**Background**

Builders of pick-and-place handling units need a pneumatic parallel gripper module. It goes on the end of an arm in indoor assembly cells and holds parts between two fingers, which the customer makes. The angle of the fingers differs from job to job, and some parts are held from inside. The maker is a small precision machine shop.

**Goals**

- Move each jaw 8 mm, and grip with 235 N a jaw at 6 bar, measured at the finger screws.
- Carry a 2.4 kg workpiece by friction alone (coefficient 0.1, safety factor 2).
- Keep hold of the workpiece if the air fails.
- Open or shut within 0.2 s, and repeat within 0.05 mm either way.
- Let the user set the fingers to any angle about the long axis with hand tools, leaving mounting and hoses alone.
- Let the user convert the same unit from outside to inside gripping, without new parts.
- Last 40 million cycles.

**Constraints**

- Volume: 600 a year.
- Envelope: 185 x 68 x 45 mm without fingers. Mass: 1.3 kg at most.
- Supply: filtered air at 4 to 8 bar, 0 to 50 °C, through two G1/8 ports on one side. Valve and throttles are outside.
- Mounting: two M6 screws 48 mm apart with 9 mm centring sleeves, from either wide face.
- Fingers: a 12 mm tongue and three M5 screws at 15 mm pitch on each jaw.
- Travel limits: the customer's M8 x 1 stop screws or shock absorbers must be able to limit both opening and shutting.
- Factory cost: 300 euros at most. There is no budget for dies or moulds, and one fitter assembles each unit at a bench.

# The design

## What the grip asks of the drive

Friction sets the grip: 2.4 kg x 9.81 x 2 / (2 x 0.1) = 235 N a jaw. The user must be able to turn the jaws, so air should stay out of the head. One piston on the long axis drives both jaws through a wedge with oblique ribs.

The bore is 36 mm and the rods are 9.96 mm, which leaves 940 mm². That gives 564 N at 6 bar and 752 N at 8 bar. A return spring adds 96 N with the jaws shut and 176 N with them open. The worst thrust is therefore 752 + 176 = 928 N.

The cylinder keeps 2 mm of wall at the wide faces, and 1.4 mm at the undercut by the front port, where 8 bar pulls with 0.8 x 18.6 / 1.4 = 11 MPa. The pilot's flange is 44 mm wide, so that its screws' threads stay 1.7 mm clear of the cylinder.

The piston moves 12 mm for 8 mm at the jaw, so the ribs lie at 33.7°. With a friction of 0.1 (5.7°), each rib gives (564 + 96) / 2 / tan 39.4° = 402 N. Guide losses come off that.

| Choice | Alternative | Why it loses |
|---|---|---|
| Piston on the long axis | A piston across the head for each jaw | Needs bores over 22 mm before losses, and air must cross the turning joint |
| 36 mm bore | 25 mm | Same sum gives 209 N at the rib |
| | 32 mm | 324 N at the rib, but only about 200 N a jaw after guide losses |
| | 40 mm | Leaves 24 - 3.3 - 20 = 0.7 mm between the cylinder and the holes for the M6 screws |
| 12 mm stroke | 8 mm | 45° ribs give 270 N, some 170 N after guide losses |
| | 16 mm | More force, but a third more air and a longer body |
| Jaws on round rods in an aluminium frame | Ground T-slots in a steel frame | About 50 cm³ of steel adds 0.26 kg: 1.44 kg in all |
| Bodies cut from plate | Die castings | No budget for dies at 600 a year |

## A spring that can change sides

The spring lies in front of the piston and shuts the jaws. For inside gripping, piston and spring are turned round. The cylinder therefore has a second spring seat at its rear, and length to spare there. Both rods are the same piece, joined through the piston by an M4 stud. The stud carries 928 N / 8.78 mm² = 106 MPa, and so does the axial screw in the head. The stud is a set screw, a kind not rated for tension, so its fatigue strength must be tested.

The spring has 2.4 mm wire and a 26 mm outside diameter. At 176 N its wire sees about 880 MPa, curvature included, so it is shot-peened.

## Turning the head but not the piston

The head's 28 mm socket sits on a steel spigot. Two slits free one arm of the frame, and an M5 screw draws it down at any angle. I estimate 40 N m of holding torque, or 40 / 0.014 = 2.9 kN along the axis. Inside gripping tries to push the head off with 928 N.

The spigot is hollow, with a 2.7 mm wall, so that the wedge's tail can draw back into it. The wedge turns on a bush at the end of the rod. It has 0.1 mm of end play and 0.2 mm of float across, so the rod only pushes and pulls.

## Keeping wedge and jaws straight

The ribs push the jaws apart or together at 7.95 mm above and below the axis. At 928 N each gives 565 N sideways, which twists the wedge by 565 x 15.9 mm = 9.0 N m. A hardened tail bears this in a bronze guide 9 mm long, which it reaches right through over the whole stroke. The pressure there peaks at about 21 MPa.

Each jaw is an L: an 8 mm plate, and a leg that rides 27 mm of one guide rod. Rib and finger together tilt it with about 6.2 N m. The pressure rises toward both ends of the 27 mm, which gives the couple an arm of 18 mm: 2 x 0.1 x 6.2 / 0.018 = 69 N of friction. The rib's 330 N thrust along x costs 33 N more, which leaves about 300 N. The twist also makes the wedge's tail rub in its guide, which takes some 75 to 115 N of the thrust and leaves about 300 x (660 - 115) / 660 = 248 N a jaw before seal drag. For 235 N the friction must stay below about 0.105; at 0.1, 28 N of seal drag uses up the margin. A plate alone would lose some 235 N to tilting. At 8 bar a rib's thrust of 464 N bends the guide rod to about 464 x 9.6 / 50 = 89 MPa.

The second rod passes through a slot, 8 mm wide and 8.4 mm high. It keeps the jaw from turning, while the pitch of the rods may stray. One jaw design serves both sides.

## Stops behind the cylinder

A steel block on the rear rod moves in a 22 mm window: 10 mm of block and 12 mm of stroke. M8 x 1 threads in the bridge behind it limit shutting, and threads in the block limit opening. Their 17 mm pitch leaves room for lock nuts. With the jaws shut at 8 bar the block presses on the bridge with 848 N, which bends it to at most 848 x 14.5 / (21 x 9² / 6) = 43 MPa at the threads.

Left open at the rear, the pocket beside the bridge could pinch a finger. The cover therefore has a rear wall there, at the cost of another fold. Two 9 mm holes let only the opening stops through, and the cover comes off to set them. The bridge stays bare for the lock nuts of the shutting stops.

## Pieces cut from stock

| Pieces | Material | Process |
|---|---|---|
| Housing, head frame | Aluminium 6061-T6 | Milled from plate, anodised; tools must reach every pocket |
| Piston | Aluminium 6061-T6 | Turned in two chuckings |
| Cover | Aluminium 5052-H32 | Laser-cut strip, folded |
| Pilot | 42CrMo4 | Turned, flange milled |
| Travel stop | 42CrMo4 | Milled, slit |
| Centring bush, thrust washer | 42CrMo4 | Turned |
| Centring ring | 11SMnPb30 | Turned |
| Piston rods | Stainless steel 420 | Turned, ground |
| Guide rods | Hardened shaft steel | Cut, tapped, ground |
| Jaws, wedge | 16MnCr5 | Milled, case hardened, ground; the wedge has reliefs for the wheel |
| Bearing bushes | Phosphor bronze | Turned |
| Wedge guide | Phosphor bronze | Milled |
| Spring | Spring steel | Coiled, shot-peened |

Seals, O-ring, screws, stud and check valve are bought. The seals are nitrile rubber, which suits 0 to 50 °C.

## Air, assembly and service

Both ports are on one narrow face, and there are no cables. Each airway is 3 mm. At 67 mm/s the piston displaces 63 cm³/s, or 9 m/s in the airway.

If the air fails, the spring alone holds less than 0.6 kg with the jaws nearly shut. A bought pilot-operated check valve with a manual vent therefore comes in the box. It screws into the front port, which shuts the jaws, takes its pilot air from the other hose and traps the air in the cylinder. That air must be vented before anyone works on the jaws, head, stops or hoses. Hold the pilot down while unscrewing it: the spring pushes with 96 N.

1. Press in the rear bush and snap in its seal. Lay the block in the window and push the piston group through from the front.
2. Add the spring and the pilot, which carries the front bush and seal. Clamp the block flush with the rod's end.
3. Bond the wedge guide into the frame. Join jaws and wedge with the guide rods on the bench, slide them into the fork and fit the four countersunk screws.
4. Put the centring bush and its ring into the wedge and the head on the spigot, fit the axial screw and washer, then tighten the head clamp. Snap on the cover.

Each rod seal snaps out over a low lip, with its bush left in place.

## Check against the brief

| Target | Verdict |
|---|---|
| 8 mm a jaw | Missed by 0.1 x 8 / 12 + 0.04 / cos 33.7° = 0.11 mm of play, so the block's window must grow by 0.2 mm; 0.3 mm is left to the cheek and 0.2 mm between the jaws |
| 235 N a jaw at 6 bar | To be tested: 300 x (660 - 115) / 660 = 248 N at a friction of 0.1, less seal drag, and less if run dry; 235 N needs a friction below about 0.105, or at 0.1 a drag below 28 N |
| 2.4 kg workpiece | To be tested with the grip: 2.4 x 248 / 235 = 2.5 kg before seal drag |
| Hold if air fails | Missed for 2.4 kg once the trapped air has gone: the air that the check valve traps at 6 bar starts with the full 248 N a jaw, and its holding time must be tested. Once it has leaked away, the spring gives 96 / 2 / tan 39.4° = 58 N a jaw before guide losses with the jaws nearly shut, enough for less than 0.6 kg; nearly open it gives 107 N. How long must the hold last for the buyer? |
| 0.2 s | To be tested with the check valve fitted: 12 mm at 67 mm/s takes 0.18 s |
| 0.05 mm repeatability | To be tested |
| Any finger angle | Met where the machine leaves room for the turned head; holding torque to be tested |
| Inside gripping | Met by turning piston and spring; the check valve must then move to the rear port, or the workpiece can drop if the air fails |
| 40 million cycles | To be tested; estimated spring fatigue safety is only 1.23 |
| 185 x 68 x 45 mm | Met with the head straight: 166 x 60 x 40 mm, without the check valve and hose fittings. Missed with the check valve in its port: it stands out further than the 68 - 60 = 8 mm left there. Missed with the head turned: its corners sweep a 72 mm circle, so the machine must leave room there. Can the buyer spare that circle, and the room for the valve? |
| 1.3 kg | Met without the check valve: 1.18 kg. Not shown with it: the valve must weigh 0.12 kg at most |
| 4 to 8 bar, 0 to 50 °C | To be tested: at 4 bar, 376 - 176 = 200 N is left to finish opening |
| Mounting, port, finger and stop interfaces | Met: M6 holes 48 mm apart with 9 mm seats on both wide faces, two G1/8 ports on one side, 12 mm finger seats with three M5 at 15 mm, M8 x 1 for both stops |
| 300 euros | Not costed, which must be done before release; stock material, one jaw design and one piston rod design serve it, and the check valve adds to it |

These weak spots stay open:

- Long fingers tilt the jaws more and lose grip. A greatest length must be worked out.
- The guides have no wipers, so chips can get in. The life test must include them.
- The mounting screws' washers bridge the sleeve seats, at an estimated 230 MPa. 6061-T6 yields from about 240 MPa, so a gentler tightening torque must be worked out.
- A rigid workpiece held off centre puts its side load on the wedge's tail, which is still to be tested.

The check valve isn't drawn in the model below. The design can't be released before the buyer has answered on the turned head, on the room for the check valve and on the holding time.

design.py (build123d, millimetres) builds the pieces and their assembly, and ends with product, the parts list, where each made piece names the folder of its shop programs. Its other words: bodies: what moves as one, the first standing still; joins: how the copies of a body hold; joints: a tree, each at 0 in the pose drawn; holds_by: the pair that keeps a setting, or hand, or load; lifted: off the floor for this move; stops: copies that meet at the end of a range; loops: pins that close a linkage; springs: their two ends; order: each copy with the way it comes from, and how far; show: about six seconds of the product at work; stands: false if it is held, hung or bolted down; mounted: what a wall, door or bench holds; along: threaded on before the wire is fixed; part_of: the larger machine; carries: the load of its use; yearly: how many are made in a year; spec: the ratings, loads, sizes and flows of such a product; drives: what moves each axis; tools: tool points with their payload.

FILE: design.py
"""Pneumatic two-jaw parallel gripper, 36 mm bore: an actuator with a turnable parallel head clamped to its nose.

x runs along the body toward the jaws, from the face between housing and head. The jaws are shut and the piston is back.
"""

import math

from build123d import *


# Section of housing, cover and head
WIDTH, HEIGHT = 60, 40
AXIS_Z = HEIGHT / 2
BREAK, FINE_BREAK, THREAD_LEAD = 0.3, 0.2, 0.1  # broken edges
LEAD = 0.5  # lead-in of bores and spigots
SEAL_LEAD = 30  # degrees, of an edge that a seal is pushed over or that is pressed in
RUN = 0.04  # running fits, taken off the shaft
COAT_ROOM = 0.02  # sliding seats in aluminium are cut so much larger, press seats half as much, and come to size in the anodising bath

# Threads: major diameter, pitch, tap drill
M4, M5, M8_FINE = (4, 0.7, 3.3), (5, 0.8, 4.2), (8, 1, 7)
G_EIGHTH = (9.728, 0.907, 8.8)  # G1/8, ISO 228
M4_CLEAR, M5_CLOSE, M5_CLEAR, M6_CLEAR = 4.5, 5.3, 5.5, 6.6
DRILL_POINT = 140
UNDER_TAP = 3  # a blind hole goes on so far under its thread

# Socket screws
CAP_M4, CAP_M5 = dict(d=4, key=3, head_d=7), dict(d=5, key=4, head_d=8.5)  # ISO 4762
SUNK_M4 = dict(d=4, key=2.5, head_d=8.96, countersunk=True)  # ISO 10642
SUNK_M5 = dict(d=5, key=3, head_d=10, countersunk=True)  # DIN 7991
SET_M4 = dict(d=4, key=2)  # ISO 4026

# Strokes
JAW_STROKE = 8
STROKE = 12  # of the piston
WEDGE_ANGLE = math.degrees(math.atan2(JAW_STROKE, STROKE))

# Housing
BODY_L, BODY_CHAMFER = 68, 1
MOUNT_X, MOUNT_PITCH = -32, 48  # two M6 screws, each on an ISO 7089 washer that spans the sleeve seat
SLEEVE_D, SLEEVE_DEPTH = 9, 2.1  # seats 9 H7 for the 9 x 4 centring sleeves
PORT_X = (-58.5, -12.5)  # G1/8: opens, shuts
PORT_THREAD, PORT_DRILLED, AIRWAY_D = 8, 9.6, 3
BORE_D, BORE_END, BORE_LEAD = 36, -61, 0.6  # the cylinder
UNDERCUT_W, UNDERCUT_DEPTH = 3.4, 0.6  # round the front airway, so that the piston seal goes in past it untouched
SPRING_SEAT_D, SPRING_SEAT_DEPTH = 27, 5  # one at each end of the bore, so that piston and spring can be turned round
NECK_L, NECK_W, NECK_H, NECK_R = 41, 58, 38, 1  # under the cover
REAR_X = -BODY_L - NECK_L
BRIDGE_T, BRIDGE_Y, POST_Y = 9, -4.5, 17  # the bridge over the travel stop, and its post
STOP_PITCH, SHUT_STOP_Y, OPEN_STOP_Y = 17, 10, -13  # M8x1 for stop screws and shock absorbers, with room for ISO 8675 lock nuts
LANE_W, LANE_DEPTH, LANE_R = 40, 0.5, 10  # the cover's flaps lie in it, and unlatch without passing the mounting face
LANE_Z = NECK_H / 2 - LANE_DEPTH
DETENT_DEPTH, COVER_LEAD = 1, 1.5

# Cover
COVER_T = 0.76
COVER_R, COVER_GAP = 0.8, 0.2
COVER_L = NECK_L - COVER_GAP
SEAM = 0.6  # on the underside
DIMPLE_L, DIMPLE_W, DIMPLE_H, DIMPLE_R = 4, 0.8, 0.7, 0.3  # one on each side of the seam
DIMPLE_X, DIMPLE_Y = 5, 4.6  # from the cover's end and from the seam
FLAP_IN, FLAP_SET = 1.5, 1.5  # degrees that the flaps beside the seam lean in, and that they are bent further to press their dimples home
WALL_H, WALL_GAP, WALL_HOLE_D = 35, 0.5, 9  # the rear wall beside the bridge, with holes for the opening stops
WALL_NOTCH_L, WALL_NOTCH_W = 2, 0.8  # at each end of its fold

# Travel stop
STOP_T, STOP_H, STOP_Y0, STOP_Y1, STOP_R = 10, 34, -21, POST_Y - 0.3, 2
STOP_SLIT, STOP_SLIT_END = 1.6, -14
STOP_SCREW_Y, STOP_SCREW_L, STOP_HEAD_D, STOP_HEAD_DEPTH = 10.5, 20, 7.6, 4  # class 12.9 at 4.5 N m: the clamp holds 2.7 kN
WINDOW_X0 = REAR_X + BRIDGE_T
WINDOW_X1 = WINDOW_X0 + STOP_T + STROKE
# Vee grooves across the neck's underside, x and depth: a lead-in and a detent for the cover
NECK_GROOVES = [(REAR_X, COVER_LEAD), (REAR_X + DIMPLE_X, DETENT_DEPTH)]

# Piston, rods and their seals
ROD_BORE, ROD_L, ROD_THREAD = 10, 55, 15
ROD_D = ROD_BORE - RUN
FLATS, FLATS_Z, FLATS_L = 8, 9, 6  # for an 8 mm spanner; they never reach a seal
STUD_L = 30
PISTON_D, PISTON_L, PISTON_HUB, PISTON_SEAT = 35.8, 16, 10, 3
ROD_SEAT_D = ROD_D + 0.02
PISTON_X = WINDOW_X0 + ROD_L - PISTON_SEAT
ROD_END_X = PISTON_X + PISTON_HUB - PISTON_SEAT + ROD_L
PISTON_GROOVE_D, PISTON_GROOVE_W, PISTON_SEAL_W = 28, 3.25, 3
ROD_GROOVE_D, ROD_GROOVE_W, ROD_SEAL_W = 16, 2.5, 2.3
SEAL_SQUEEZE, LIP_W, LIP_PRESS = 0.11, 0.6, 0.08  # squeeze as a share of the free section

# Rod gland, alike in housing and pilot. From the cylinder outward: a low lip, the seal's groove, the bush and its shoulder
GLAND_LIP_D, GLAND_LIP = 14, 1  # the seal snaps in and out over it, with the bush left in place
BUSH_D, BUSH_L, BUSH_PRESS = 13, 7, 0.03
ROD_CLEAR_D = 11.5
SEAL_DEPTH, BUSH_DEPTH = GLAND_LIP + ROD_GROOVE_W / 2, GLAND_LIP + ROD_GROOVE_W
REAR_GLAND_X = BORE_END - SPRING_SEAT_DEPTH

# Pilot
FLANGE_W, FLANGE_T = 44, 6
FLANGE_PLAY = 0.1
PLUG_L, PLUG_CUP, SPIGOT_BORE, SPIGOT_L = 5, 3, 28, 10
FRONT_GLAND_X = -FLANGE_T - PLUG_L + PLUG_CUP
TAIL_ROOM_D, TAIL_ROOM_X = 22.5, 3.5  # the wedge's tail draws back into the spigot
ORING_D, ORING_CORD, ORING_GROOVE_D, ORING_GROOVE_W = 33, 1.5, 33.6, 2
ORING_X = -FLANGE_T - PLUG_L / 2
PILOT_SCREWS = [(17, 14.5), (-17, -14.5)]  # y, z
PILOT_SCREW_L, PILOT_THREAD, PILOT_SINK_D = 12, 8.5, 9.2
PILOT_SCREW_X = (SUNK_M4["head_d"] - PILOT_SINK_D) / 2

# Spring: 96 N with the jaws shut, 176 N with them open, shot-peened for a life of 40 million strokes
SPRING_WIRE, SPRING_D, SPRING_COILS, SPRING_FREE = 2.4, 26, 3.85, 44.4
SPRING_X = PISTON_X + PISTON_HUB
SPRING_FITTED = FRONT_GLAND_X - SPRING_X

# Head frame
FRAME_L, FORK_X, CHEEK_T = 45, 25, 4
FORK_W = WIDTH - 2 * CHEEK_T
CLAMP_L, SLIT, SLIT_END_Y = 12.8, 2, 18.5
SLIT_SAW_D = 63  # the cross slit runs out in the saw's arc
SLIT_SAW_Z = (SLIT_SAW_D - SLIT) / 2
SLIT_SAW_Y = SLIT_END_Y - math.sqrt((SLIT_SAW_D / 2) ** 2 - (SLIT_SAW_Z - HEIGHT / 2) ** 2)
CLAMP_Y, CLAMP_HEAD_D, CLAMP_HEAD_DEPTH = -20, 10, 5.5
CLAMP_SCREW_L, SOCKET_DEPTH = 25, 13.5
PASSAGE_W, PASSAGE_H, PASSAGE_R = 20, 16, 3.5  # lets the wedge's tail through

# Wedge guide: a bronze frame in the floor of the fork, which the tail fills over the whole stroke
LINER_W, LINER_H, LINER_L, LINER_R, LINER_BOND = 26, 21, 9, 5, 0.04
LINER_X = FORK_X - LINER_L
WAY_W, WAY_H, WAY_R = 18, 13.6, 1.25
WAY_RELIEF_D = 2.6  # at each corner, so that the tail's edges run free

# Guide rods
GUIDE_X, GUIDE_Z, GUIDE_BORE = 39.2, 14.5, 8
GUIDE_D = GUIDE_BORE - RUN
GUIDE_L = FORK_W - 0.02  # ground to the fork's width: each screw centres its rod by its cone and clamps the cheek on the rod's end
GUIDE_THREAD, GUIDE_SCREW_L = 10, 12
CHEEK_SINK_D = 10.2
GUIDE_SCREW_Y = (WIDTH - CHEEK_SINK_D + SUNK_M5["head_d"]) / 2

# Jaws
JAW_X, JAW_L, JAW_T = 25.5, 31.5, 8
OPEN_GAP, SHUT_GAP = 0.3, 0.2  # left to the cheek and to the other jaw; the travel stop can be set along its rod to keep them
JAW_OUT = FORK_W / 2 - JAW_STROKE - OPEN_GAP
JAW_IN = JAW_OUT - JAW_T
LEG_END = JAW_IN - SHUT_GAP
LEG_T, ROOT_R = 13, 0.8
LEG_Z = HEIGHT / 2 - LEG_T
GUIDE_FLOAT = 0.2  # up and down, in the plate's slot: one rod guides a jaw and the other only keeps it from turning, so their pitch may stray
CHANNEL_W, CHANNEL_DEPTH = 12.02, 2  # finger seat 12 G8, ground to the middle of its band after hardening
FINGER_X, FINGER_PITCH = JAW_L - 5, 15  # three M5 finger screws
FINGER_THREAD = 10
GROOVE_W, GROOVE_DEPTH, GROOVE_R = 6, 2.4, 0.4  # oblique, for the wedge

# Wedge and its coupling to the front rod
WEDGE_X, WEDGE_L, WEDGE_W, WEDGE_T = JAW_X, 13, WAY_W - RUN, WAY_H - RUN
TAIL_X = LINER_X - STROKE
TAIL_L, TAIL_D = WEDGE_X - TAIL_X, 21.6  # its long edges are cut back to this circle
WEDGE_BORE, TAIL_BORE, TAIL_BORE_DEPTH = 8, 10.4, 15
COLLAR_X = TAIL_X + TAIL_BORE_DEPTH
RIB_W, RIB_TOP = GROOVE_W - RUN, LEG_Z + GROOVE_DEPTH - 0.2
RIB_Y = 1.3  # each rib lies toward its own jaw, to keep its hold when that is open
RELIEF_W, RELIEF_DEPTH = 1.6, 1
WEDGE_MID = WEDGE_X + WEDGE_L / 2
RING_SEAT_D, RING_SEAT_DEPTH, RING_L = 7, 3, 5.5
RING_D = RING_SEAT_D - 0.02
END_PLAY, SIDE_FLOAT = 0.1, 0.2  # of the wedge on its bush: the rod only pushes and pulls, and the head guides
WASHER_X = WEDGE_X + WEDGE_L + END_PLAY
COLLAR_D, COLLAR_L = 10, COLLAR_X - ROD_END_X
SHANK_D, SHANK_L = WEDGE_BORE - SIDE_FLOAT, WASHER_X - COLLAR_X
WASHER_D, WASHER_T = 13, 2
AXIAL_SCREW_L = 40

FRONT, BACK, NEAR, FAR, TOP = (1, 0, 0), (-1, 0, 0), (0, -1, 0), (0, 1, 0), (0, 0, 1)
UP = (Align.CENTER, Align.CENTER, Align.MIN)
DOWN = (Align.CENTER, Align.CENTER, Align.MAX)
FORWARD = (Align.MIN, Align.CENTER, Align.CENTER)


def point_length(d):
    return d / 2 / math.tan(math.radians(DRILL_POINT / 2))


def lead_length(lead, angle):
    return lead / math.tan(math.radians(angle))


def seat(d, depth, lead=0.0, angle=45):
    """A flat-bottomed hole, down from the current locations, with a chamfer at its mouth."""
    Cylinder(d / 2, depth, align=DOWN, mode=Mode.SUBTRACT)
    if lead:
        Cone(d / 2, d / 2 + lead, lead_length(lead, angle), align=DOWN, mode=Mode.SUBTRACT)


def tapped(thread, depth, drilled=None, lead=BREAK):
    """A tapped hole; a blind one goes on to the depth drilled and ends in the drill's point."""
    major, _, core = thread
    seat(major, depth, lead)
    if drilled:
        seat(core, drilled)
        with Locations((0, 0, -drilled)):
            Cone(0, core / 2, point_length(core), align=DOWN, mode=Mode.SUBTRACT)


def gland(depth):
    """Lip, seal groove, bush seat and rod hole, down from the current location to that depth."""
    seat(GLAND_LIP_D, GLAND_LIP, BREAK, SEAL_LEAD)
    seat(ROD_CLEAR_D, depth)
    with Locations((0, 0, -GLAND_LIP)):
        seat(ROD_GROOVE_D, ROD_GROOVE_W)
    with Locations((0, 0, -BUSH_DEPTH)):
        seat(BUSH_D, BUSH_L, BREAK)


def facing(way, *points):
    """Locations for holes that are entered from the side that way names."""
    return Locations(*[Plane(origin=p, z_dir=way).location for p in points])


def rims(part, d, *heights):
    """The circular edges of diameter d at those heights."""
    circles = part.edges().filter_by(GeomType.CIRCLE)
    return [e for e in circles if abs(2 * e.radius - d) < 1e-3 and any(abs(e.arc_center.Z - z) < 1e-3 for z in heights)]


def make_housing():
    with BuildPart() as housing:
        with BuildSketch(Plane.YZ) as section:
            Rectangle(WIDTH, HEIGHT)
            chamfer(section.vertices(), BODY_CHAMFER)
        extrude(amount=-BODY_L)
        chamfer(housing.faces().sort_by(Axis.X)[-1].edges(), BREAK)
        # Neck under the cover, cut to a post and a bridge round the travel stop
        with BuildSketch(Plane.YZ.offset(-BODY_L)):
            RectangleRounded(NECK_W, NECK_H, NECK_R)
        extrude(amount=-NECK_L)
        chamfer(housing.faces().sort_by(Axis.X)[0].edges(), LEAD)
        with BuildSketch():
            Polygon((REAR_X, -WIDTH / 2), (WINDOW_X1, -WIDTH / 2), (WINDOW_X1, POST_Y), (WINDOW_X0, POST_Y), (WINDOW_X0, BRIDGE_Y), (REAR_X, BRIDGE_Y), align=None)
        extrude(amount=HEIGHT / 2, both=True, mode=Mode.SUBTRACT)
        with facing(BACK, *[(REAR_X, SHUT_STOP_Y, s * STOP_PITCH / 2) for s in (-1, 1)]):
            tapped(M8_FINE, BRIDGE_T)
        # Lane and grooves for the cover's flaps, on the underside
        with BuildSketch(Plane.YZ.offset(-BODY_L)):
            with Locations((0, -LANE_Z - LANE_R)):
                SlotCenterToCenter(LANE_W, 2 * LANE_R)
        extrude(amount=-NECK_L, mode=Mode.SUBTRACT)
        with BuildSketch(Plane.XZ):
            for x, depth in NECK_GROOVES:
                half = depth + LANE_DEPTH
                Polygon((x - half, -NECK_H / 2), (x + half, -NECK_H / 2), (x, depth - LANE_Z), align=None)
        extrude(amount=WIDTH / 2, both=True, mode=Mode.SUBTRACT)
        # Recess for the pilot, cylinder with its undercut, spring seat and rod gland
        with Locations((-FLANGE_T, 0, 0)):
            Box(FLANGE_T, FLANGE_W, HEIGHT, align=FORWARD, mode=Mode.SUBTRACT)
        with facing(FRONT, (-FLANGE_T, 0, 0)):
            seat(BORE_D, -FLANGE_T - BORE_END, BORE_LEAD, SEAL_LEAD)
        with BuildSketch():
            with Locations((PORT_X[1], (BORE_D + UNDERCUT_DEPTH) / 2)):
                Trapezoid(UNDERCUT_W + 2 * lead_length(UNDERCUT_DEPTH, SEAL_LEAD), UNDERCUT_DEPTH, SEAL_LEAD)
        revolve(axis=Axis.X, mode=Mode.SUBTRACT)
        with facing(FRONT, (BORE_END, 0, 0)):
            seat(SPRING_SEAT_D, SPRING_SEAT_DEPTH)
        with facing(FRONT, (REAR_GLAND_X, 0, 0)):
            gland(REAR_GLAND_X - WINDOW_X1)
        with facing(FRONT, *[(-FLANGE_T, y, z) for y, z in PILOT_SCREWS]):
            tapped(M4, PILOT_THREAD, PILOT_THREAD + UNDER_TAP)
        # Air ports
        with facing(NEAR, *[(x, -WIDTH / 2, 0) for x in PORT_X]):
            tapped(G_EIGHTH, PORT_THREAD, PORT_DRILLED, lead=THREAD_LEAD)
            seat(AIRWAY_D, WIDTH / 2)
        # Mounting holes, with a sleeve seat on each wide face
        for side in (-1, 1):
            with facing((0, 0, side), *[(MOUNT_X, s * MOUNT_PITCH / 2, side * HEIGHT / 2) for s in (-1, 1)]):
                seat(SLEEVE_D, SLEEVE_DEPTH, FINE_BREAK)
                seat(M6_CLEAR, HEIGHT / 2)
    return housing.part


def make_cover():
    """A sleeve folded from one strip; a dimple on each side of its seam snaps into the neck, and a rear wall shuts the stop pocket."""
    lean = math.tan(math.radians(FLAP_IN))
    seam_z = WIDTH / 2 * lean - HEIGHT / 2
    with BuildPart() as cover:
        with BuildSketch(Plane.YZ):
            for inset, mode in ((0, Mode.ADD), (COVER_T, Mode.SUBTRACT)):
                y, top, ridge = WIDTH / 2 - inset, HEIGHT / 2 - inset, seam_z + inset
                with BuildSketch(mode=mode) as outline:
                    Polygon((0, ridge), (y, ridge - y * lean), (y, top), (-y, top), (-y, ridge - y * lean), align=None)
                    fillet([v for v in outline.vertices() if abs(v.X) > SEAM], COVER_R + COVER_T - inset)
            with Locations((0, -HEIGHT / 2)):
                Rectangle(SEAM, HEIGHT, mode=Mode.SUBTRACT)
        extrude(amount=COVER_L)
        # Rear wall, folded in from the near side between two notches
        near = -WIDTH / 2
        with Locations((0, near, 0)):
            Box(WALL_NOTCH_L, 2 * COVER_T, WALL_H + 2 * WALL_NOTCH_W, align=(Align.MIN, Align.MIN, Align.CENTER), mode=Mode.SUBTRACT)
        with BuildSketch() as fold:
            Polygon((0, near), (WALL_NOTCH_L, near), (WALL_NOTCH_L, near + COVER_T), (COVER_T, near + COVER_T), (COVER_T, BRIDGE_Y - WALL_GAP), (0, BRIDGE_Y - WALL_GAP), align=None)
            fillet(fold.vertices().sort_by_distance((0, near, 0))[0], COVER_R + COVER_T)
            fillet(fold.vertices().sort_by_distance((COVER_T, near + COVER_T, 0))[0], COVER_R)
        extrude(amount=WALL_H / 2, both=True)
        with facing(BACK, *[(0, OPEN_STOP_Y, s * STOP_PITCH / 2) for s in (-1, 1)]):
            seat(WALL_HOLE_D, COVER_T)
        for z, mode in ((seam_z + COVER_T, Mode.ADD), (seam_z, Mode.SUBTRACT)):
            for side in (-1, 1):
                flap = Plane(origin=(0, 0, z), x_dir=FRONT, z_dir=(0, side * lean, 1))
                for rise, flare in ((0, DIMPLE_H), (DIMPLE_H, 0)):
                    with BuildSketch(flap.offset(rise)):
                        with Locations((DIMPLE_X, side * DIMPLE_Y)):
                            RectangleRounded(DIMPLE_W + 2 * flare, DIMPLE_L + 2 * flare, DIMPLE_R + flare)
                loft(ruled=True, mode=mode)
    return cover.part


def make_travel_stop():
    """Clamped flush on the rear rod; its flank beside the post keeps it from turning."""
    with BuildPart() as stop:
        with BuildSketch(Plane.YZ):
            with Locations(((STOP_Y0 + STOP_Y1) / 2, 0)):
                RectangleRounded(STOP_Y1 - STOP_Y0, STOP_H, STOP_R)
        extrude(amount=STOP_T)
        for way, x in ((-1, 0), (1, STOP_T)):
            with facing((way, 0, 0), (x, 0, 0)):
                seat(ROD_BORE, STOP_T, LEAD)
            with facing((way, 0, 0), *[(x, OPEN_STOP_Y, s * STOP_PITCH / 2) for s in (-1, 1)]):
                tapped(M8_FINE, STOP_T)
        with Locations((STOP_T / 2, STOP_SCREW_Y, STOP_H / 2)):
            seat(STOP_HEAD_D, STOP_HEAD_DEPTH)
            seat(M4_CLEAR, STOP_H / 2)
            tapped(M4, STOP_H, lead=0)
        with Locations((0, STOP_SLIT_END, 0)):
            Box(STOP_T, STOP_Y1 - STOP_SLIT_END, STOP_SLIT, align=(Align.MIN, Align.MIN, Align.CENTER), mode=Mode.SUBTRACT)
    return stop.part


def make_piston():
    with BuildPart() as piston:
        Cylinder(PISTON_D / 2, PISTON_L, align=UP)
        chamfer(piston.edges().filter_by(GeomType.CIRCLE), LEAD)
        with BuildSketch(Plane.XY.offset((PISTON_HUB - PISTON_GROOVE_W) / 2)):
            Circle(BORE_D / 2)
            Circle(PISTON_GROOVE_D / 2, mode=Mode.SUBTRACT)
        extrude(amount=PISTON_GROOVE_W, mode=Mode.SUBTRACT)
        with Locations((0, 0, PISTON_L)):
            seat(SPRING_SEAT_D, PISTON_L - PISTON_HUB, LEAD)
            seat(M4_CLEAR, PISTON_L)
        for way, z in ((-1, 0), (1, PISTON_HUB)):
            with facing((0, 0, way), (0, 0, z)):
                seat(ROD_SEAT_D, PISTON_SEAT, BREAK)
    return piston.part


def make_piston_rod():
    """The stud goes into the end at z = 0; the other end seats the centring ring."""
    with BuildPart() as rod:
        Cylinder(ROD_D / 2, ROD_L, align=UP)
        chamfer(rims(rod, ROD_D, 0), BREAK)
        chamfer(rims(rod, ROD_D, ROD_L), LEAD, lead_length(LEAD, SEAL_LEAD), reference=rod.faces().sort_by(Axis.Z)[-1])
        with Locations(*[(0, s * (FLATS + ROD_D) / 2, FLATS_Z) for s in (-1, 1)]):
            Box(ROD_D, ROD_D, FLATS_L, align=UP, mode=Mode.SUBTRACT)
        for way, z in ((-1, 0), (1, ROD_L)):
            with facing((0, 0, way), (0, 0, z)):
                tapped(M4, ROD_THREAD, ROD_THREAD + UNDER_TAP)
        with Locations((0, 0, ROD_L)):
            seat(RING_SEAT_D, RING_SEAT_DEPTH, FINE_BREAK)
    return rod.part


def make_sleeve(outside, bore, length, edge, angle=45):
    with BuildPart() as sleeve:
        with BuildSketch():
            Circle(outside / 2)
            Circle(bore / 2, mode=Mode.SUBTRACT)
        extrude(amount=length)
        chamfer(rims(sleeve, bore, 0, length), edge)
        for end, z in ((0, 0), (-1, length)):
            chamfer(rims(sleeve, outside, z), edge, lead_length(edge, angle), reference=sleeve.faces().sort_by(Axis.Z)[end])
    return sleeve.part


def make_bearing_bush():
    return make_sleeve(BUSH_D + BUSH_PRESS, ROD_BORE, BUSH_L, BREAK, SEAL_LEAD)


def make_centring_ring():
    return make_sleeve(RING_D, M4_CLEAR, RING_L, BREAK)


def make_thrust_washer():
    return make_sleeve(WASHER_D, M4_CLEAR, WASHER_T, FINE_BREAK)


def make_centring_bush():
    """The wedge turns on its shank, between the collar and the thrust washer."""
    with BuildPart() as bush:
        Cylinder(COLLAR_D / 2, COLLAR_L, align=UP)
        Cylinder(SHANK_D / 2, COLLAR_L + SHANK_L, align=UP)
        chamfer(rims(bush, COLLAR_D, 0, COLLAR_L), FINE_BREAK)
        chamfer(rims(bush, SHANK_D, COLLAR_L + SHANK_L), BREAK)
        with facing((0, 0, -1), (0, 0, 0)):
            seat(RING_SEAT_D, RING_SEAT_DEPTH, FINE_BREAK)
            seat(M4_CLEAR, COLLAR_L + SHANK_L)
    return bush.part


def make_pilot():
    """Shuts the cylinder, holds the front rod's seal and bush, and carries the head. z = 0 is the flange's outer face."""
    plug_end = -FLANGE_T - PLUG_L
    with BuildPart() as pilot:
        Box(FLANGE_W - FLANGE_PLAY, HEIGHT, FLANGE_T, align=DOWN)
        Cylinder((BORE_D - RUN) / 2, -plug_end, align=DOWN)
        Cylinder((SPIGOT_BORE - RUN) / 2, SPIGOT_L, align=UP)
        chamfer(rims(pilot, BORE_D - RUN, plug_end) + rims(pilot, SPIGOT_BORE - RUN, SPIGOT_L), LEAD)
        with BuildSketch(Plane.XY.offset(ORING_X)):
            Circle(BORE_D / 2)
            Circle(ORING_GROOVE_D / 2, mode=Mode.SUBTRACT)
        extrude(amount=ORING_GROOVE_W / 2, both=True, mode=Mode.SUBTRACT)
        with facing((0, 0, -1), (0, 0, plug_end)):
            seat(SPRING_SEAT_D, PLUG_CUP, LEAD)
        with facing((0, 0, -1), (0, 0, FRONT_GLAND_X)):
            gland(TAIL_ROOM_X - FRONT_GLAND_X)
        with Locations((0, 0, SPIGOT_L)):
            seat(TAIL_ROOM_D, SPIGOT_L - TAIL_ROOM_X, BREAK)
        with Locations(*PILOT_SCREWS):
            seat(M4_CLEAR, FLANGE_T, (PILOT_SINK_D - M4_CLEAR) / 2)
    return pilot.part


def make_spring():
    with BuildPart() as spring:
        with BuildSketch():
            Circle(SPRING_D / 2)
            Circle(SPRING_D / 2 - SPRING_WIRE, mode=Mode.SUBTRACT)
        extrude(amount=SPRING_FITTED)
    return spring.part


def make_head_frame():
    with BuildPart() as frame:
        Box(FRAME_L, WIDTH, HEIGHT, align=FORWARD)
        chamfer(frame.edges(), BREAK)
        with BuildSketch():
            Polygon((FORK_X, 0), (FRAME_L, 0), (FRAME_L, FORK_W / 2 + LEAD), (FRAME_L - LEAD, FORK_W / 2), (FORK_X, FORK_W / 2), align=None)
            mirror(about=Plane.XZ)
        extrude(amount=HEIGHT / 2, both=True, mode=Mode.SUBTRACT)
        with facing(BACK, (0, 0, 0)):
            seat(SPIGOT_BORE, SOCKET_DEPTH, LEAD)
        # Pocket for the wedge guide, and the passage through its floor
        with BuildSketch(Plane.YZ.offset(LINER_X)):
            RectangleRounded(LINER_W, LINER_H, LINER_R)
        extrude(amount=LINER_L, mode=Mode.SUBTRACT)
        chamfer(frame.faces().filter_by(Axis.X).filter_by_position(Axis.X, FORK_X - BREAK, FORK_X + BREAK)[0].inner_wires().edges(), BREAK)
        with BuildSketch(Plane.YZ.offset(SOCKET_DEPTH)):
            RectangleRounded(PASSAGE_W, PASSAGE_H, PASSAGE_R)
        extrude(amount=LINER_X - SOCKET_DEPTH, mode=Mode.SUBTRACT)
        for side in (-1, 1):
            with facing((0, side, 0), *[(GUIDE_X, side * WIDTH / 2, z) for z in (-GUIDE_Z, GUIDE_Z)]):
                seat(M5_CLOSE, CHEEK_T, (CHEEK_SINK_D - M5_CLOSE) / 2)
        # Clamp: the screw, the slit into the bore, and the cross slit that frees the upper arm
        with Locations((CLAMP_L / 2, CLAMP_Y, HEIGHT / 2)):
            seat(CLAMP_HEAD_D, CLAMP_HEAD_DEPTH, BREAK)
            seat(M5_CLEAR, HEIGHT / 2)
            tapped(M5, HEIGHT, lead=0)
        Box(CLAMP_L + SLIT, WIDTH / 2, SLIT, align=(Align.MIN, Align.MAX, Align.CENTER), mode=Mode.SUBTRACT)
        with BuildSketch(Plane.YZ.offset(CLAMP_L)):
            with Locations((SLIT_SAW_Y - WIDTH / 2, SLIT_SAW_Z)):
                SlotCenterToCenter(WIDTH, SLIT_SAW_D)
        extrude(amount=SLIT, mode=Mode.SUBTRACT)
    return frame.part


def make_wedge_guide():
    """Bears the wedge's twist and its side load. It goes into its pocket either way round."""
    with BuildPart() as liner:
        with BuildSketch(Plane.YZ):
            RectangleRounded(LINER_W - LINER_BOND, LINER_H - LINER_BOND, LINER_R)
            RectangleRounded(WAY_W, WAY_H, WAY_R, mode=Mode.SUBTRACT)
        extrude(amount=LINER_L)
        chamfer(liner.faces().filter_by(Axis.X).edges(), BREAK)
        with BuildSketch(Plane.YZ):
            with GridLocations(WAY_W, WAY_H, 2, 2):
                Circle(WAY_RELIEF_D / 2)
        extrude(amount=LINER_L, mode=Mode.SUBTRACT)
    return liner.part


def across_rib(origin, angle):
    """A plane square to a rib or groove that runs at that angle to x; its own x points up."""
    return Plane(origin=origin, x_dir=TOP, z_dir=Vector(FRONT).rotate(Axis.Z, angle))


def make_jaw():
    """The near jaw: a plate across both guide rods and a leg along the lower one. The far jaw is the same, turned over."""
    with BuildPart() as jaw:
        with BuildSketch(Plane.YZ) as section:
            Polygon((-JAW_OUT, -HEIGHT / 2), (LEG_END, -HEIGHT / 2), (LEG_END, -LEG_Z), (-JAW_IN, -LEG_Z), (-JAW_IN, HEIGHT / 2), (-JAW_OUT, HEIGHT / 2), align=None)
            fillet(section.vertices().sort_by_distance((-JAW_IN, -LEG_Z, 0))[0], ROOT_R)
            with Locations((-JAW_OUT, 0)):
                RectangleRounded(2 * CHANNEL_DEPTH, CHANNEL_W, ROOT_R, mode=Mode.SUBTRACT)
        extrude(amount=JAW_L)
        chamfer(jaw.edges().group_by(Axis.Y)[0], BREAK)
        # A bore through the leg for the lower rod, and a slot through the plate for the upper one
        for way, y in ((NEAR, -JAW_OUT), (FAR, LEG_END)):
            with facing(way, (GUIDE_X - JAW_X, y, -GUIDE_Z)):
                seat(GUIDE_BORE, JAW_OUT + LEG_END, BREAK)
        with BuildSketch(Plane.XZ.offset(JAW_IN)):
            with Locations((GUIDE_X - JAW_X, GUIDE_Z)):
                SlotCenterToCenter(2 * GUIDE_FLOAT, GUIDE_BORE, rotation=90)
        extrude(amount=JAW_T, mode=Mode.SUBTRACT)
        chamfer(jaw.edges(Select.LAST).filter_by(Plane.XZ), BREAK)
        with facing(NEAR, (FINGER_X, -JAW_OUT, FINGER_PITCH), (FINGER_X, CHANNEL_DEPTH - JAW_OUT, 0)):
            tapped(M5, JAW_T, lead=THREAD_LEAD)
        with facing(NEAR, (FINGER_X, -JAW_OUT, -FINGER_PITCH)):
            tapped(M5, FINGER_THREAD, FINGER_THREAD + UNDER_TAP, lead=THREAD_LEAD)
        # Oblique groove for the wedge's rib
        with BuildSketch(across_rib((WEDGE_MID - JAW_X, -RIB_Y, -LEG_Z), WEDGE_ANGLE)):
            RectangleRounded(2 * GROOVE_DEPTH, GROOVE_W, GROOVE_R)
        extrude(amount=WIDTH / 2, both=True, mode=Mode.SUBTRACT)
    return jaw.part


def make_wedge():
    """Two crossed ribs, one for each jaw. Their forces twist it, and its tail bears that in the wedge guide. The origin is midway between the ribs."""
    tail_end = -WEDGE_L / 2 - TAIL_L
    with BuildPart() as wedge:
        with BuildSketch(Plane.YZ.offset(tail_end)):
            Rectangle(WEDGE_W, WEDGE_T)
            Circle(TAIL_D / 2, mode=Mode.INTERSECT)
        extrude(amount=TAIL_L)
        chamfer(wedge.edges().group_by(Axis.X)[0], BREAK)
        Box(WEDGE_L, WEDGE_W, WEDGE_T)
        for side in (-1, 1):
            with BuildSketch():
                with Locations((0, side * RIB_Y)):
                    Rectangle(WIDTH, RIB_W, rotation=-side * WEDGE_ANGLE)
                Rectangle(WEDGE_L, WIDTH, mode=Mode.INTERSECT)
            extrude(amount=side * RIB_TOP)
            chamfer(wedge.edges().group_by(Axis.Z)[-1 if side > 0 else 0].sort_by(SortBy.LENGTH)[-2:], BREAK)
            # Its rear corner is cut flush with the side
            with Locations((0, side * WEDGE_W, 0)):
                Box(WEDGE_L, WEDGE_W, HEIGHT, mode=Mode.SUBTRACT)
            # Grinding reliefs along the rib's roots and behind it
            with BuildSketch(across_rib((0, side * RIB_Y, side * WEDGE_T / 2), -side * WEDGE_ANGLE)):
                with GridLocations(0, RIB_W + RELIEF_W, 1, 2):
                    SlotOverall(2 * RELIEF_DEPTH, RELIEF_W)
            extrude(amount=WIDTH / 2, both=True, mode=Mode.SUBTRACT)
            with BuildSketch(Plane.XZ):
                with Locations((-(WEDGE_L + RELIEF_W) / 2, side * WEDGE_T / 2)):
                    SlotOverall(2 * RELIEF_DEPTH, RELIEF_W, rotation=90)
            extrude(amount=WEDGE_W / 2, both=True, mode=Mode.SUBTRACT)
        with facing(BACK, (tail_end, 0, 0)):
            seat(TAIL_BORE, TAIL_BORE_DEPTH, BREAK)
        with facing(BACK, (COLLAR_X - WEDGE_MID, 0, 0)):
            seat(WEDGE_BORE, SHANK_L, BREAK)
    return wedge.part


def make_guide_rod():
    with BuildPart() as rod:
        Cylinder(GUIDE_D / 2, GUIDE_L, align=UP)
        chamfer(rod.edges().filter_by(GeomType.CIRCLE), BREAK)
        for way, z in ((-1, 0), (1, GUIDE_L)):
            with facing((0, 0, way), (0, 0, z)):
                tapped(M5, GUIDE_THREAD, GUIDE_THREAD + UNDER_TAP, lead=THREAD_LEAD)
    return rod.part


# Bought parts


def make_seal(seat_d, running_d, width):
    """A double-acting seal, drawn free: a broad foot that sits in the gland and a narrow lip that runs."""
    way = math.copysign(1, running_d - seat_d)
    gland = abs(running_d - seat_d) / 2
    height = gland / (1 - SEAL_SQUEEZE)
    foot = running_d / 2 + way * (LIP_PRESS - height)
    with BuildPart() as seal:
        with BuildSketch(Plane.XZ):
            with Locations((foot + way * 0.35 * height, 0)):
                RectangleRounded(0.7 * height, width, 0.4 * width)
            with Locations((foot + way * 0.7 * height, 0)):
                SlotOverall(0.6 * height, LIP_W)
        revolve(axis=Axis.Z)
    return seal.part


def make_o_ring():
    with BuildPart() as ring:
        Torus((ORING_D + ORING_CORD) / 2, ORING_CORD / 2)
    return ring.part


def make_screw(length, d, key, head_d=None, countersunk=False):
    """A socket screw: cap head on z = 0, countersunk head under z = 0, or no head at all."""
    top = d if head_d and not countersunk else 0
    with BuildPart() as screw:
        Cylinder(d / 2, length, align=DOWN)
        chamfer(rims(screw, d, -length), 0.1 * d)
        if countersunk:
            Cone(d / 2, head_d / 2, (head_d - d) / 2, align=DOWN)
        elif head_d:
            Cylinder(head_d / 2, top, align=UP)
            chamfer(rims(screw, head_d, top), 0.08 * d)
        with BuildSketch(Plane.XY.offset(top)):
            RegularPolygon(key / 2, 6, major_radius=False)
        extrude(amount=-0.55 * d if top else -0.42 * d, mode=Mode.SUBTRACT)
    return screw.part


def at(x, y=0, z=0, turn=0):
    """The place of a piece that is drawn along x, measured from the long axis."""
    return Location((x, y, AXIS_Z + z), (turn, 0, 0))


def along(way, x, y=0, z=0):
    """The place of a round piece whose z points that way."""
    return Plane(origin=(x, y, AXIS_Z + z), x_dir=(0, 1, 0) if way[0] else (1, 0, 0), z_dir=way).location


if __name__ == "__main__":
    piston_rod, bush, jaw, guide_rod = make_piston_rod(), make_bearing_bush(), make_jaw(), make_guide_rod()
    rod_seal = make_seal(ROD_GROOVE_D, ROD_D, ROD_SEAL_W)
    pilot_screw = make_screw(PILOT_SCREW_L, **SUNK_M4)
    guide_screw = make_screw(GUIDE_SCREW_L, **SUNK_M5)
    assembly = Compound(children=[
        at(0) * make_housing(),  # Housing-1
        at(REAR_X) * make_cover(),  # Cover-1
        along(BACK, REAR_GLAND_X - BUSH_DEPTH) * bush,  # Bearing bush-1
        along(FRONT, FRONT_GLAND_X + BUSH_DEPTH) * bush,  # Bearing bush-2
        along(FRONT, REAR_GLAND_X - SEAL_DEPTH) * rod_seal,  # Rod seal-1
        along(FRONT, FRONT_GLAND_X + SEAL_DEPTH) * rod_seal,  # Rod seal-2
        along(FRONT, 0) * make_pilot(),  # Pilot-1
        along(FRONT, ORING_X) * make_o_ring(),  # O-ring-1
        *[along(FRONT, PILOT_SCREW_X, y, z) * pilot_screw for y, z in PILOT_SCREWS],  # Pilot screw
        along(FRONT, SPRING_X) * make_spring(),  # Spring-1
        along(FRONT, PISTON_X) * make_piston(),  # Piston-1
        along(FRONT, PISTON_X + PISTON_HUB / 2) * make_seal(PISTON_GROOVE_D, BORE_D, PISTON_SEAL_W),  # Piston seal-1
        along(BACK, WINDOW_X0 + ROD_L) * piston_rod,  # Piston rod-1
        along(FRONT, ROD_END_X - ROD_L) * piston_rod,  # Piston rod-2
        along(FRONT, PISTON_X + (PISTON_HUB + STUD_L) / 2) * make_screw(STUD_L, **SET_M4),  # Stud-1
        at(WINDOW_X0) * make_travel_stop(),  # Travel stop-1
        along(TOP, WINDOW_X0 + STOP_T / 2, STOP_SCREW_Y, STOP_H / 2 - STOP_HEAD_DEPTH) * make_screw(STOP_SCREW_L, **CAP_M4),  # Stop clamp screw-1
        along(FRONT, ROD_END_X - RING_L / 2) * make_centring_ring(),  # Centring ring-1
        along(FRONT, ROD_END_X) * make_centring_bush(),  # Centring bush-1
        along(FRONT, WASHER_X) * make_thrust_washer(),  # Thrust washer-1
        along(FRONT, WASHER_X + WASHER_T) * make_screw(AXIAL_SCREW_L, **CAP_M4),  # Axial screw-1
        at(0) * make_head_frame(),  # Head frame-1
        along(TOP, CLAMP_L / 2, CLAMP_Y, HEIGHT / 2 - CLAMP_HEAD_DEPTH) * make_screw(CLAMP_SCREW_L, **CAP_M5),  # Head clamp screw-1
        *[along(FAR, GUIDE_X, -GUIDE_L / 2, z) * guide_rod for z in (-GUIDE_Z, GUIDE_Z)],  # Guide rod
        *[along((0, s, 0), GUIDE_X, s * GUIDE_SCREW_Y, z) * guide_screw for s in (-1, 1) for z in (-GUIDE_Z, GUIDE_Z)],  # Guide screw
        at(LINER_X) * make_wedge_guide(),  # Wedge guide-1
        at(WEDGE_MID) * make_wedge(),  # Wedge-1
        at(JAW_X) * jaw,  # Jaw-1
        at(JAW_X, turn=180) * jaw,  # Jaw-2
    ])


def thread(size, start, end, male=False):
    return {"male": male, "d": size[0], "pitch": size[1], "from": list(start), "to": list(end)}


def put(copies, way, travel):
    return {"put": copies.split(", "), "from": list(way), "travel": travel}


BAR, BAR_MAX = 6, 8
PISTON_AREA = math.pi / 4 * (BORE_D**2 - ROD_D**2)
THRUST, THRUST_MAX = round(PISTON_AREA * BAR / 10), round(PISTON_AREA * BAR_MAX / 10)
GRIP = 235  # newtons a jaw, from 6 bar and the spring together, with the ribs and guides greased
PAYLOAD_KG = 2.4
RIB_Z = (LEG_Z + RIB_TOP - BREAK) / 2
FINGER_AT = [JAW_X + FINGER_X, -JAW_OUT, AXIS_Z]

product = {
    "name": "Pneumatic parallel gripper, 36 mm bore",
    "yearly": 600,
    "part_of": "pick-and-place handling unit",
    "stands": False,
    "mounted": ["Housing-1"],  # by two M6 screws, washers and centring sleeves, which come loose with it and aren't drawn
    "pieces": {
        "Housing": {"folder": "housing", "material": "aluminium 6061-T6", "finish": "#b92a3a anodised aluminium",
                    "threads": [*[thread(G_EIGHTH, (x, -WIDTH / 2, 0), (x, PORT_THREAD - WIDTH / 2, 0)) for x in PORT_X],
                                *[thread(M8_FINE, (REAR_X, SHUT_STOP_Y, z), (WINDOW_X0, SHUT_STOP_Y, z)) for z in (-STOP_PITCH / 2, STOP_PITCH / 2)]]},
        "Cover": {"folder": "cover", "material": "aluminium 5052-H32", "finish": "#2b2f3a anodised aluminium"},
        "Bearing bush": {"folder": "bearing_bush", "material": "phosphor bronze", "finish": "bronze"},
        "Pilot": {"folder": "pilot", "material": "alloy steel 42CrMo4", "finish": "blackened steel"},
        "Spring": {"folder": "spring", "material": "spring steel", "finish": "blackened steel"},
        "Piston": {"folder": "piston", "material": "aluminium 6061-T6", "finish": "aluminium"},
        "Piston rod": {"folder": "piston_rod", "material": "stainless steel 420", "finish": "steel"},
        "Travel stop": {"folder": "travel_stop", "material": "alloy steel 42CrMo4", "finish": "blackened steel"},
        "Centring ring": {"folder": "centring_ring", "material": "free-cutting steel 11SMnPb30", "finish": "blackened steel"},
        "Centring bush": {"folder": "centring_bush", "material": "alloy steel 42CrMo4", "finish": "blackened steel"},
        "Thrust washer": {"folder": "thrust_washer", "material": "alloy steel 42CrMo4", "finish": "blackened steel"},
        "Head frame": {"folder": "head_frame", "material": "aluminium 6061-T6", "finish": "#1f2324 anodised aluminium"},
        "Guide rod": {"folder": "guide_rod", "material": "hardened shaft steel", "finish": "steel"},
        "Wedge guide": {"folder": "wedge_guide", "material": "phosphor bronze", "finish": "bronze"},
        "Wedge": {"folder": "wedge", "material": "case-hardening steel 16MnCr5", "finish": "steel"},
        "Jaw": {"folder": "jaw", "material": "case-hardening steel 16MnCr5", "finish": "blackened steel",
                "threads": [thread(M5, (FINGER_X, -JAW_OUT, FINGER_PITCH), (FINGER_X, -JAW_IN, FINGER_PITCH)),
                            thread(M5, (FINGER_X, CHANNEL_DEPTH - JAW_OUT, 0), (FINGER_X, -JAW_IN, 0)),
                            thread(M5, (FINGER_X, -JAW_OUT, -FINGER_PITCH), (FINGER_X, FINGER_THREAD - JAW_OUT, -FINGER_PITCH))]},
        "Piston seal": {"bought": f"pneumatic piston seal NBR {BORE_D} x {PISTON_GROOVE_D} x {PISTON_SEAL_W}, double acting", "material": "rubber NBR", "finish": "black rubber", "grams": 1.3},
        "Rod seal": {"bought": f"pneumatic rod seal NBR {ROD_BORE} x {ROD_GROOVE_D} x {ROD_SEAL_W}", "material": "rubber NBR", "finish": "black rubber", "grams": 0.3},
        "O-ring": {"bought": "ORING 33x1.5", "material": "rubber NBR"},
        "Pilot screw": {"bought": f"ISO10642 M4x{PILOT_SCREW_L}"},
        "Stud": {"bought": f"ISO4026 M4x{STUD_L}"},
        "Stop clamp screw": {"bought": f"ISO4762 M4x{STOP_SCREW_L}"},
        "Axial screw": {"bought": f"ISO4762 M4x{AXIAL_SCREW_L}"},
        "Head clamp screw": {"bought": f"ISO4762 M5x{CLAMP_SCREW_L}", "finish": "zinc steel"},
        "Guide screw": {"bought": f"DIN 7991 M5x{GUIDE_SCREW_L} countersunk socket screw", "material": "bolt steel 23MnB4", "finish": "zinc steel", "grams": 2.2,
                        "threads": [thread(M5, (0, 0, (M5[0] - SUNK_M5["head_d"]) / 2), (0, 0, -GUIDE_SCREW_L), male=True)]},
    },
    "bodies": {
        "cylinder": ["Housing-1"],
        "piston": ["Piston-1", "Piston seal-1", "Piston rod-1", "Piston rod-2", "Stud-1", "Travel stop-1", "Stop clamp screw-1",
                   "Centring ring-1", "Centring bush-1", "Thrust washer-1", "Axial screw-1"],
        "head": ["Head frame-1", "Wedge guide-1", "Head clamp screw-1", "Guide rod-1", "Guide rod-2", *[f"Guide screw-{n}" for n in range(1, 5)]],
        "wedge": ["Wedge-1"],
        "near jaw": ["Jaw-1"],
        "far jaw": ["Jaw-2"],
    },
    "joins": [
        ["Bearing bush-1", "Housing-1", "press"],
        ["Bearing bush-2", "Pilot-1", "press"],
        ["Wedge guide-1", "Head frame-1", "glue"],  # bedded in retaining compound, as a press would close its way; the pocket's walls bear the load
        ["Cover-1", "Housing-1", "snap"],  # ramped both ways, so that a hand pulls it off
        ["Travel stop-1", "Piston rod-1", "clamp"],
        # The stud holds the rods. Anaerobic compound on it and in both seats locks them and seals its hole through the piston.
        ["Piston rod-1", "Piston-1", "glue"],
        ["Piston rod-2", "Piston-1", "glue"],
    ],
    "joints": [
        {"name": "piston", "type": "slide", "on": "cylinder", "moves": "piston", "at": [PISTON_X, 0, AXIS_Z], "axis": FRONT, "range": [0, STROKE]},
        {"name": "head setting", "type": "hinge", "on": "cylinder", "moves": "head", "at": [SPIGOT_L / 2, 0, AXIS_Z], "axis": FRONT,
         "holds_by": ["Head frame-1", "Pilot-1"], "lifted": True},
        {"name": "wedge", "type": "slide", "on": "head", "moves": "wedge", "at": [LINER_X + LINER_L / 2, 0, AXIS_Z], "axis": FRONT, "range": [0, STROKE]},
        {"name": "near jaw", "type": "slide", "on": "head", "moves": "near jaw", "at": [GUIDE_X, 0, AXIS_Z - GUIDE_Z], "axis": NEAR, "range": [0, JAW_STROKE]},
        {"name": "far jaw", "type": "slide", "on": "head", "moves": "far jaw", "at": [GUIDE_X, 0, AXIS_Z + GUIDE_Z], "axis": FAR, "range": [0, JAW_STROKE]},
    ],
    "stops": [{"joint": "piston", "at": end, "between": ["Travel stop-1", "Housing-1"]} for end in (0, STROKE)],
    "loops": [
        {"between": ["piston", "wedge"], "at": [WEDGE_MID, 0, AXIS_Z], "axis": FRONT},
        # Each rib slides flank on flank in its jaw's groove
        {"between": ["near jaw", "wedge"], "type": "slot", "at": [WEDGE_MID, -RIB_Y, AXIS_Z - RIB_Z], "axis": TOP, "along": [STROKE, JAW_STROKE, 0]},
        {"between": ["far jaw", "wedge"], "type": "slot", "at": [WEDGE_MID, RIB_Y, AXIS_Z + RIB_Z], "axis": TOP, "along": [STROKE, -JAW_STROKE, 0]},
    ],
    "springs": [{"copy": "Spring-1", "from": ["piston", [SPRING_X, 0, AXIS_Z]], "to": ["cylinder", [SPRING_X + SPRING_FITTED, 0, AXIS_Z]]}],
    # Supply: air at 4 to 8 bar from an outside 5/2 valve. The rear port opens the jaws, the front port and the spring shut them. No electrics.
    # A pilot-operated check valve comes in the box and screws into the port that grips. It isn't drawn.
    # Rated and peak are the air's thrust alone, at 6 and 8 bar; outside throttles set the speed.
    "drives": [{"joint": "piston", "by": ["Housing-1", "Piston-1"], "rated": THRUST, "peak": THRUST_MAX, "speed": 67, "brake": False}],
    "tools": [{"on": "Jaw-1", "at": FINGER_AT, "payload_kg": PAYLOAD_KG}],
    "carries": [{"on": ["Jaw-1", "Jaw-2"], "newtons": round(9.81 * PAYLOAD_KG)}],
    # Pilot, guide and axial screws take medium thread locker; 5.5 N m on a guide screw clamps its rod with 4.4 kN.
    # Seals, rods, wedge and centring bush are greased.
    # Seals are stretched into their grooves or snapped over their lips, and the pilot is held down against the spring
    "order": [
        {"put": ["Housing-1"]},
        put("Bearing bush-1", FRONT, 85),
        put("Rod seal-1", FRONT, 80),
        put("Travel stop-1", NEAR, 50),
        {"group": "piston", "steps": [
            {"put": ["Piston rod-1"]},
            put("Stud-1", FRONT, 20),
            put("Piston-1", FRONT, 25),
            put("Piston rod-2", FRONT, 25),
            put("Piston seal-1", BACK, 65)]},
        put("@piston", FRONT, 105),
        put("Spring-1", FRONT, 60),
        {"group": "pilot", "steps": [
            {"put": ["Pilot-1"]},
            put("Bearing bush-2", BACK, 20),
            put("Rod seal-2", BACK, 15),
            put("O-ring-1", BACK, 10)]},
        put("@pilot", FRONT, 35),
        put("Pilot screw-1, Pilot screw-2", FRONT, 20),
        put("Stop clamp screw-1", TOP, 30),
        # Both jaws stand on the bench with their bores in line; the rods lock them round the wedge, and the five go into the fork as one
        {"group": "jaws", "steps": [
            {"put": ["Jaw-1"]},
            put("Wedge-1", TOP, 35),
            put("Jaw-2", TOP, 45),
            put("Guide rod-1, Guide rod-2", NEAR, 50)]},
        {"group": "head", "steps": [
            {"put": ["Head frame-1"]},
            put("Wedge guide-1", FRONT, 35),
            put("@jaws", FRONT, 45),
            put("Guide screw-1, Guide screw-2", NEAR, 15),
            put("Guide screw-3, Guide screw-4", FAR, 15),
            put("Centring bush-1", BACK, 45),
            put("Centring ring-1", BACK, 20)]},
        put("@head", FRONT, 20),
        {"group": "axial screw", "steps": [
            {"put": ["Axial screw-1"]},
            put("Thrust washer-1", BACK, 45)]},
        put("@axial screw", FRONT, 60),
        put("Head clamp screw-1", TOP, 35),
        put("Cover-1", BACK, 45),
    ],
    "show": [
        {"move": {"piston": STROKE}, "seconds": 0.8},
        {"move": {"piston": 0}, "seconds": 0.8},
        {"move": {"head setting": 90}, "seconds": 1.4},
        {"move": {"piston": STROKE}, "seconds": 0.8},
        {"move": {"piston": 0}, "seconds": 0.8},
        {"move": {"head setting": 0}, "seconds": 1.4},
    ],
    "spec": {
        "size": [JAW_X + JAW_L - REAR_X, WIDTH, HEIGHT],
        "grams": 1178,
        "mates": [["Housing-1", "G1/8"], ["Housing-1", "M8x1"], ["Housing-1", f"holes {MOUNT_PITCH}"], ["Jaw-1", "M5"], ["Jaw-2", "M5"]],
        "work": [{"drive": "piston", "by": "fluid", "out": out, "travel": JAW_STROKE, "newtons": GRIP, "rated": THRUST} for out in ("near jaw", "far jaw")],
        "loads": [{"in": "Housing-1", "bar": BAR_MAX}, *[{"joint": joint, "newtons": GRIP} for joint in ("near jaw", "far jaw")]],
        "flows": [{"of": "air", "bar": BAR_MAX, "in": [x, 1 - WIDTH / 2, AXIS_Z], "out": [x, 2 - BORE_D / 2, AXIS_Z], "bore": AIRWAY_D} for x in PORT_X],
    },
}
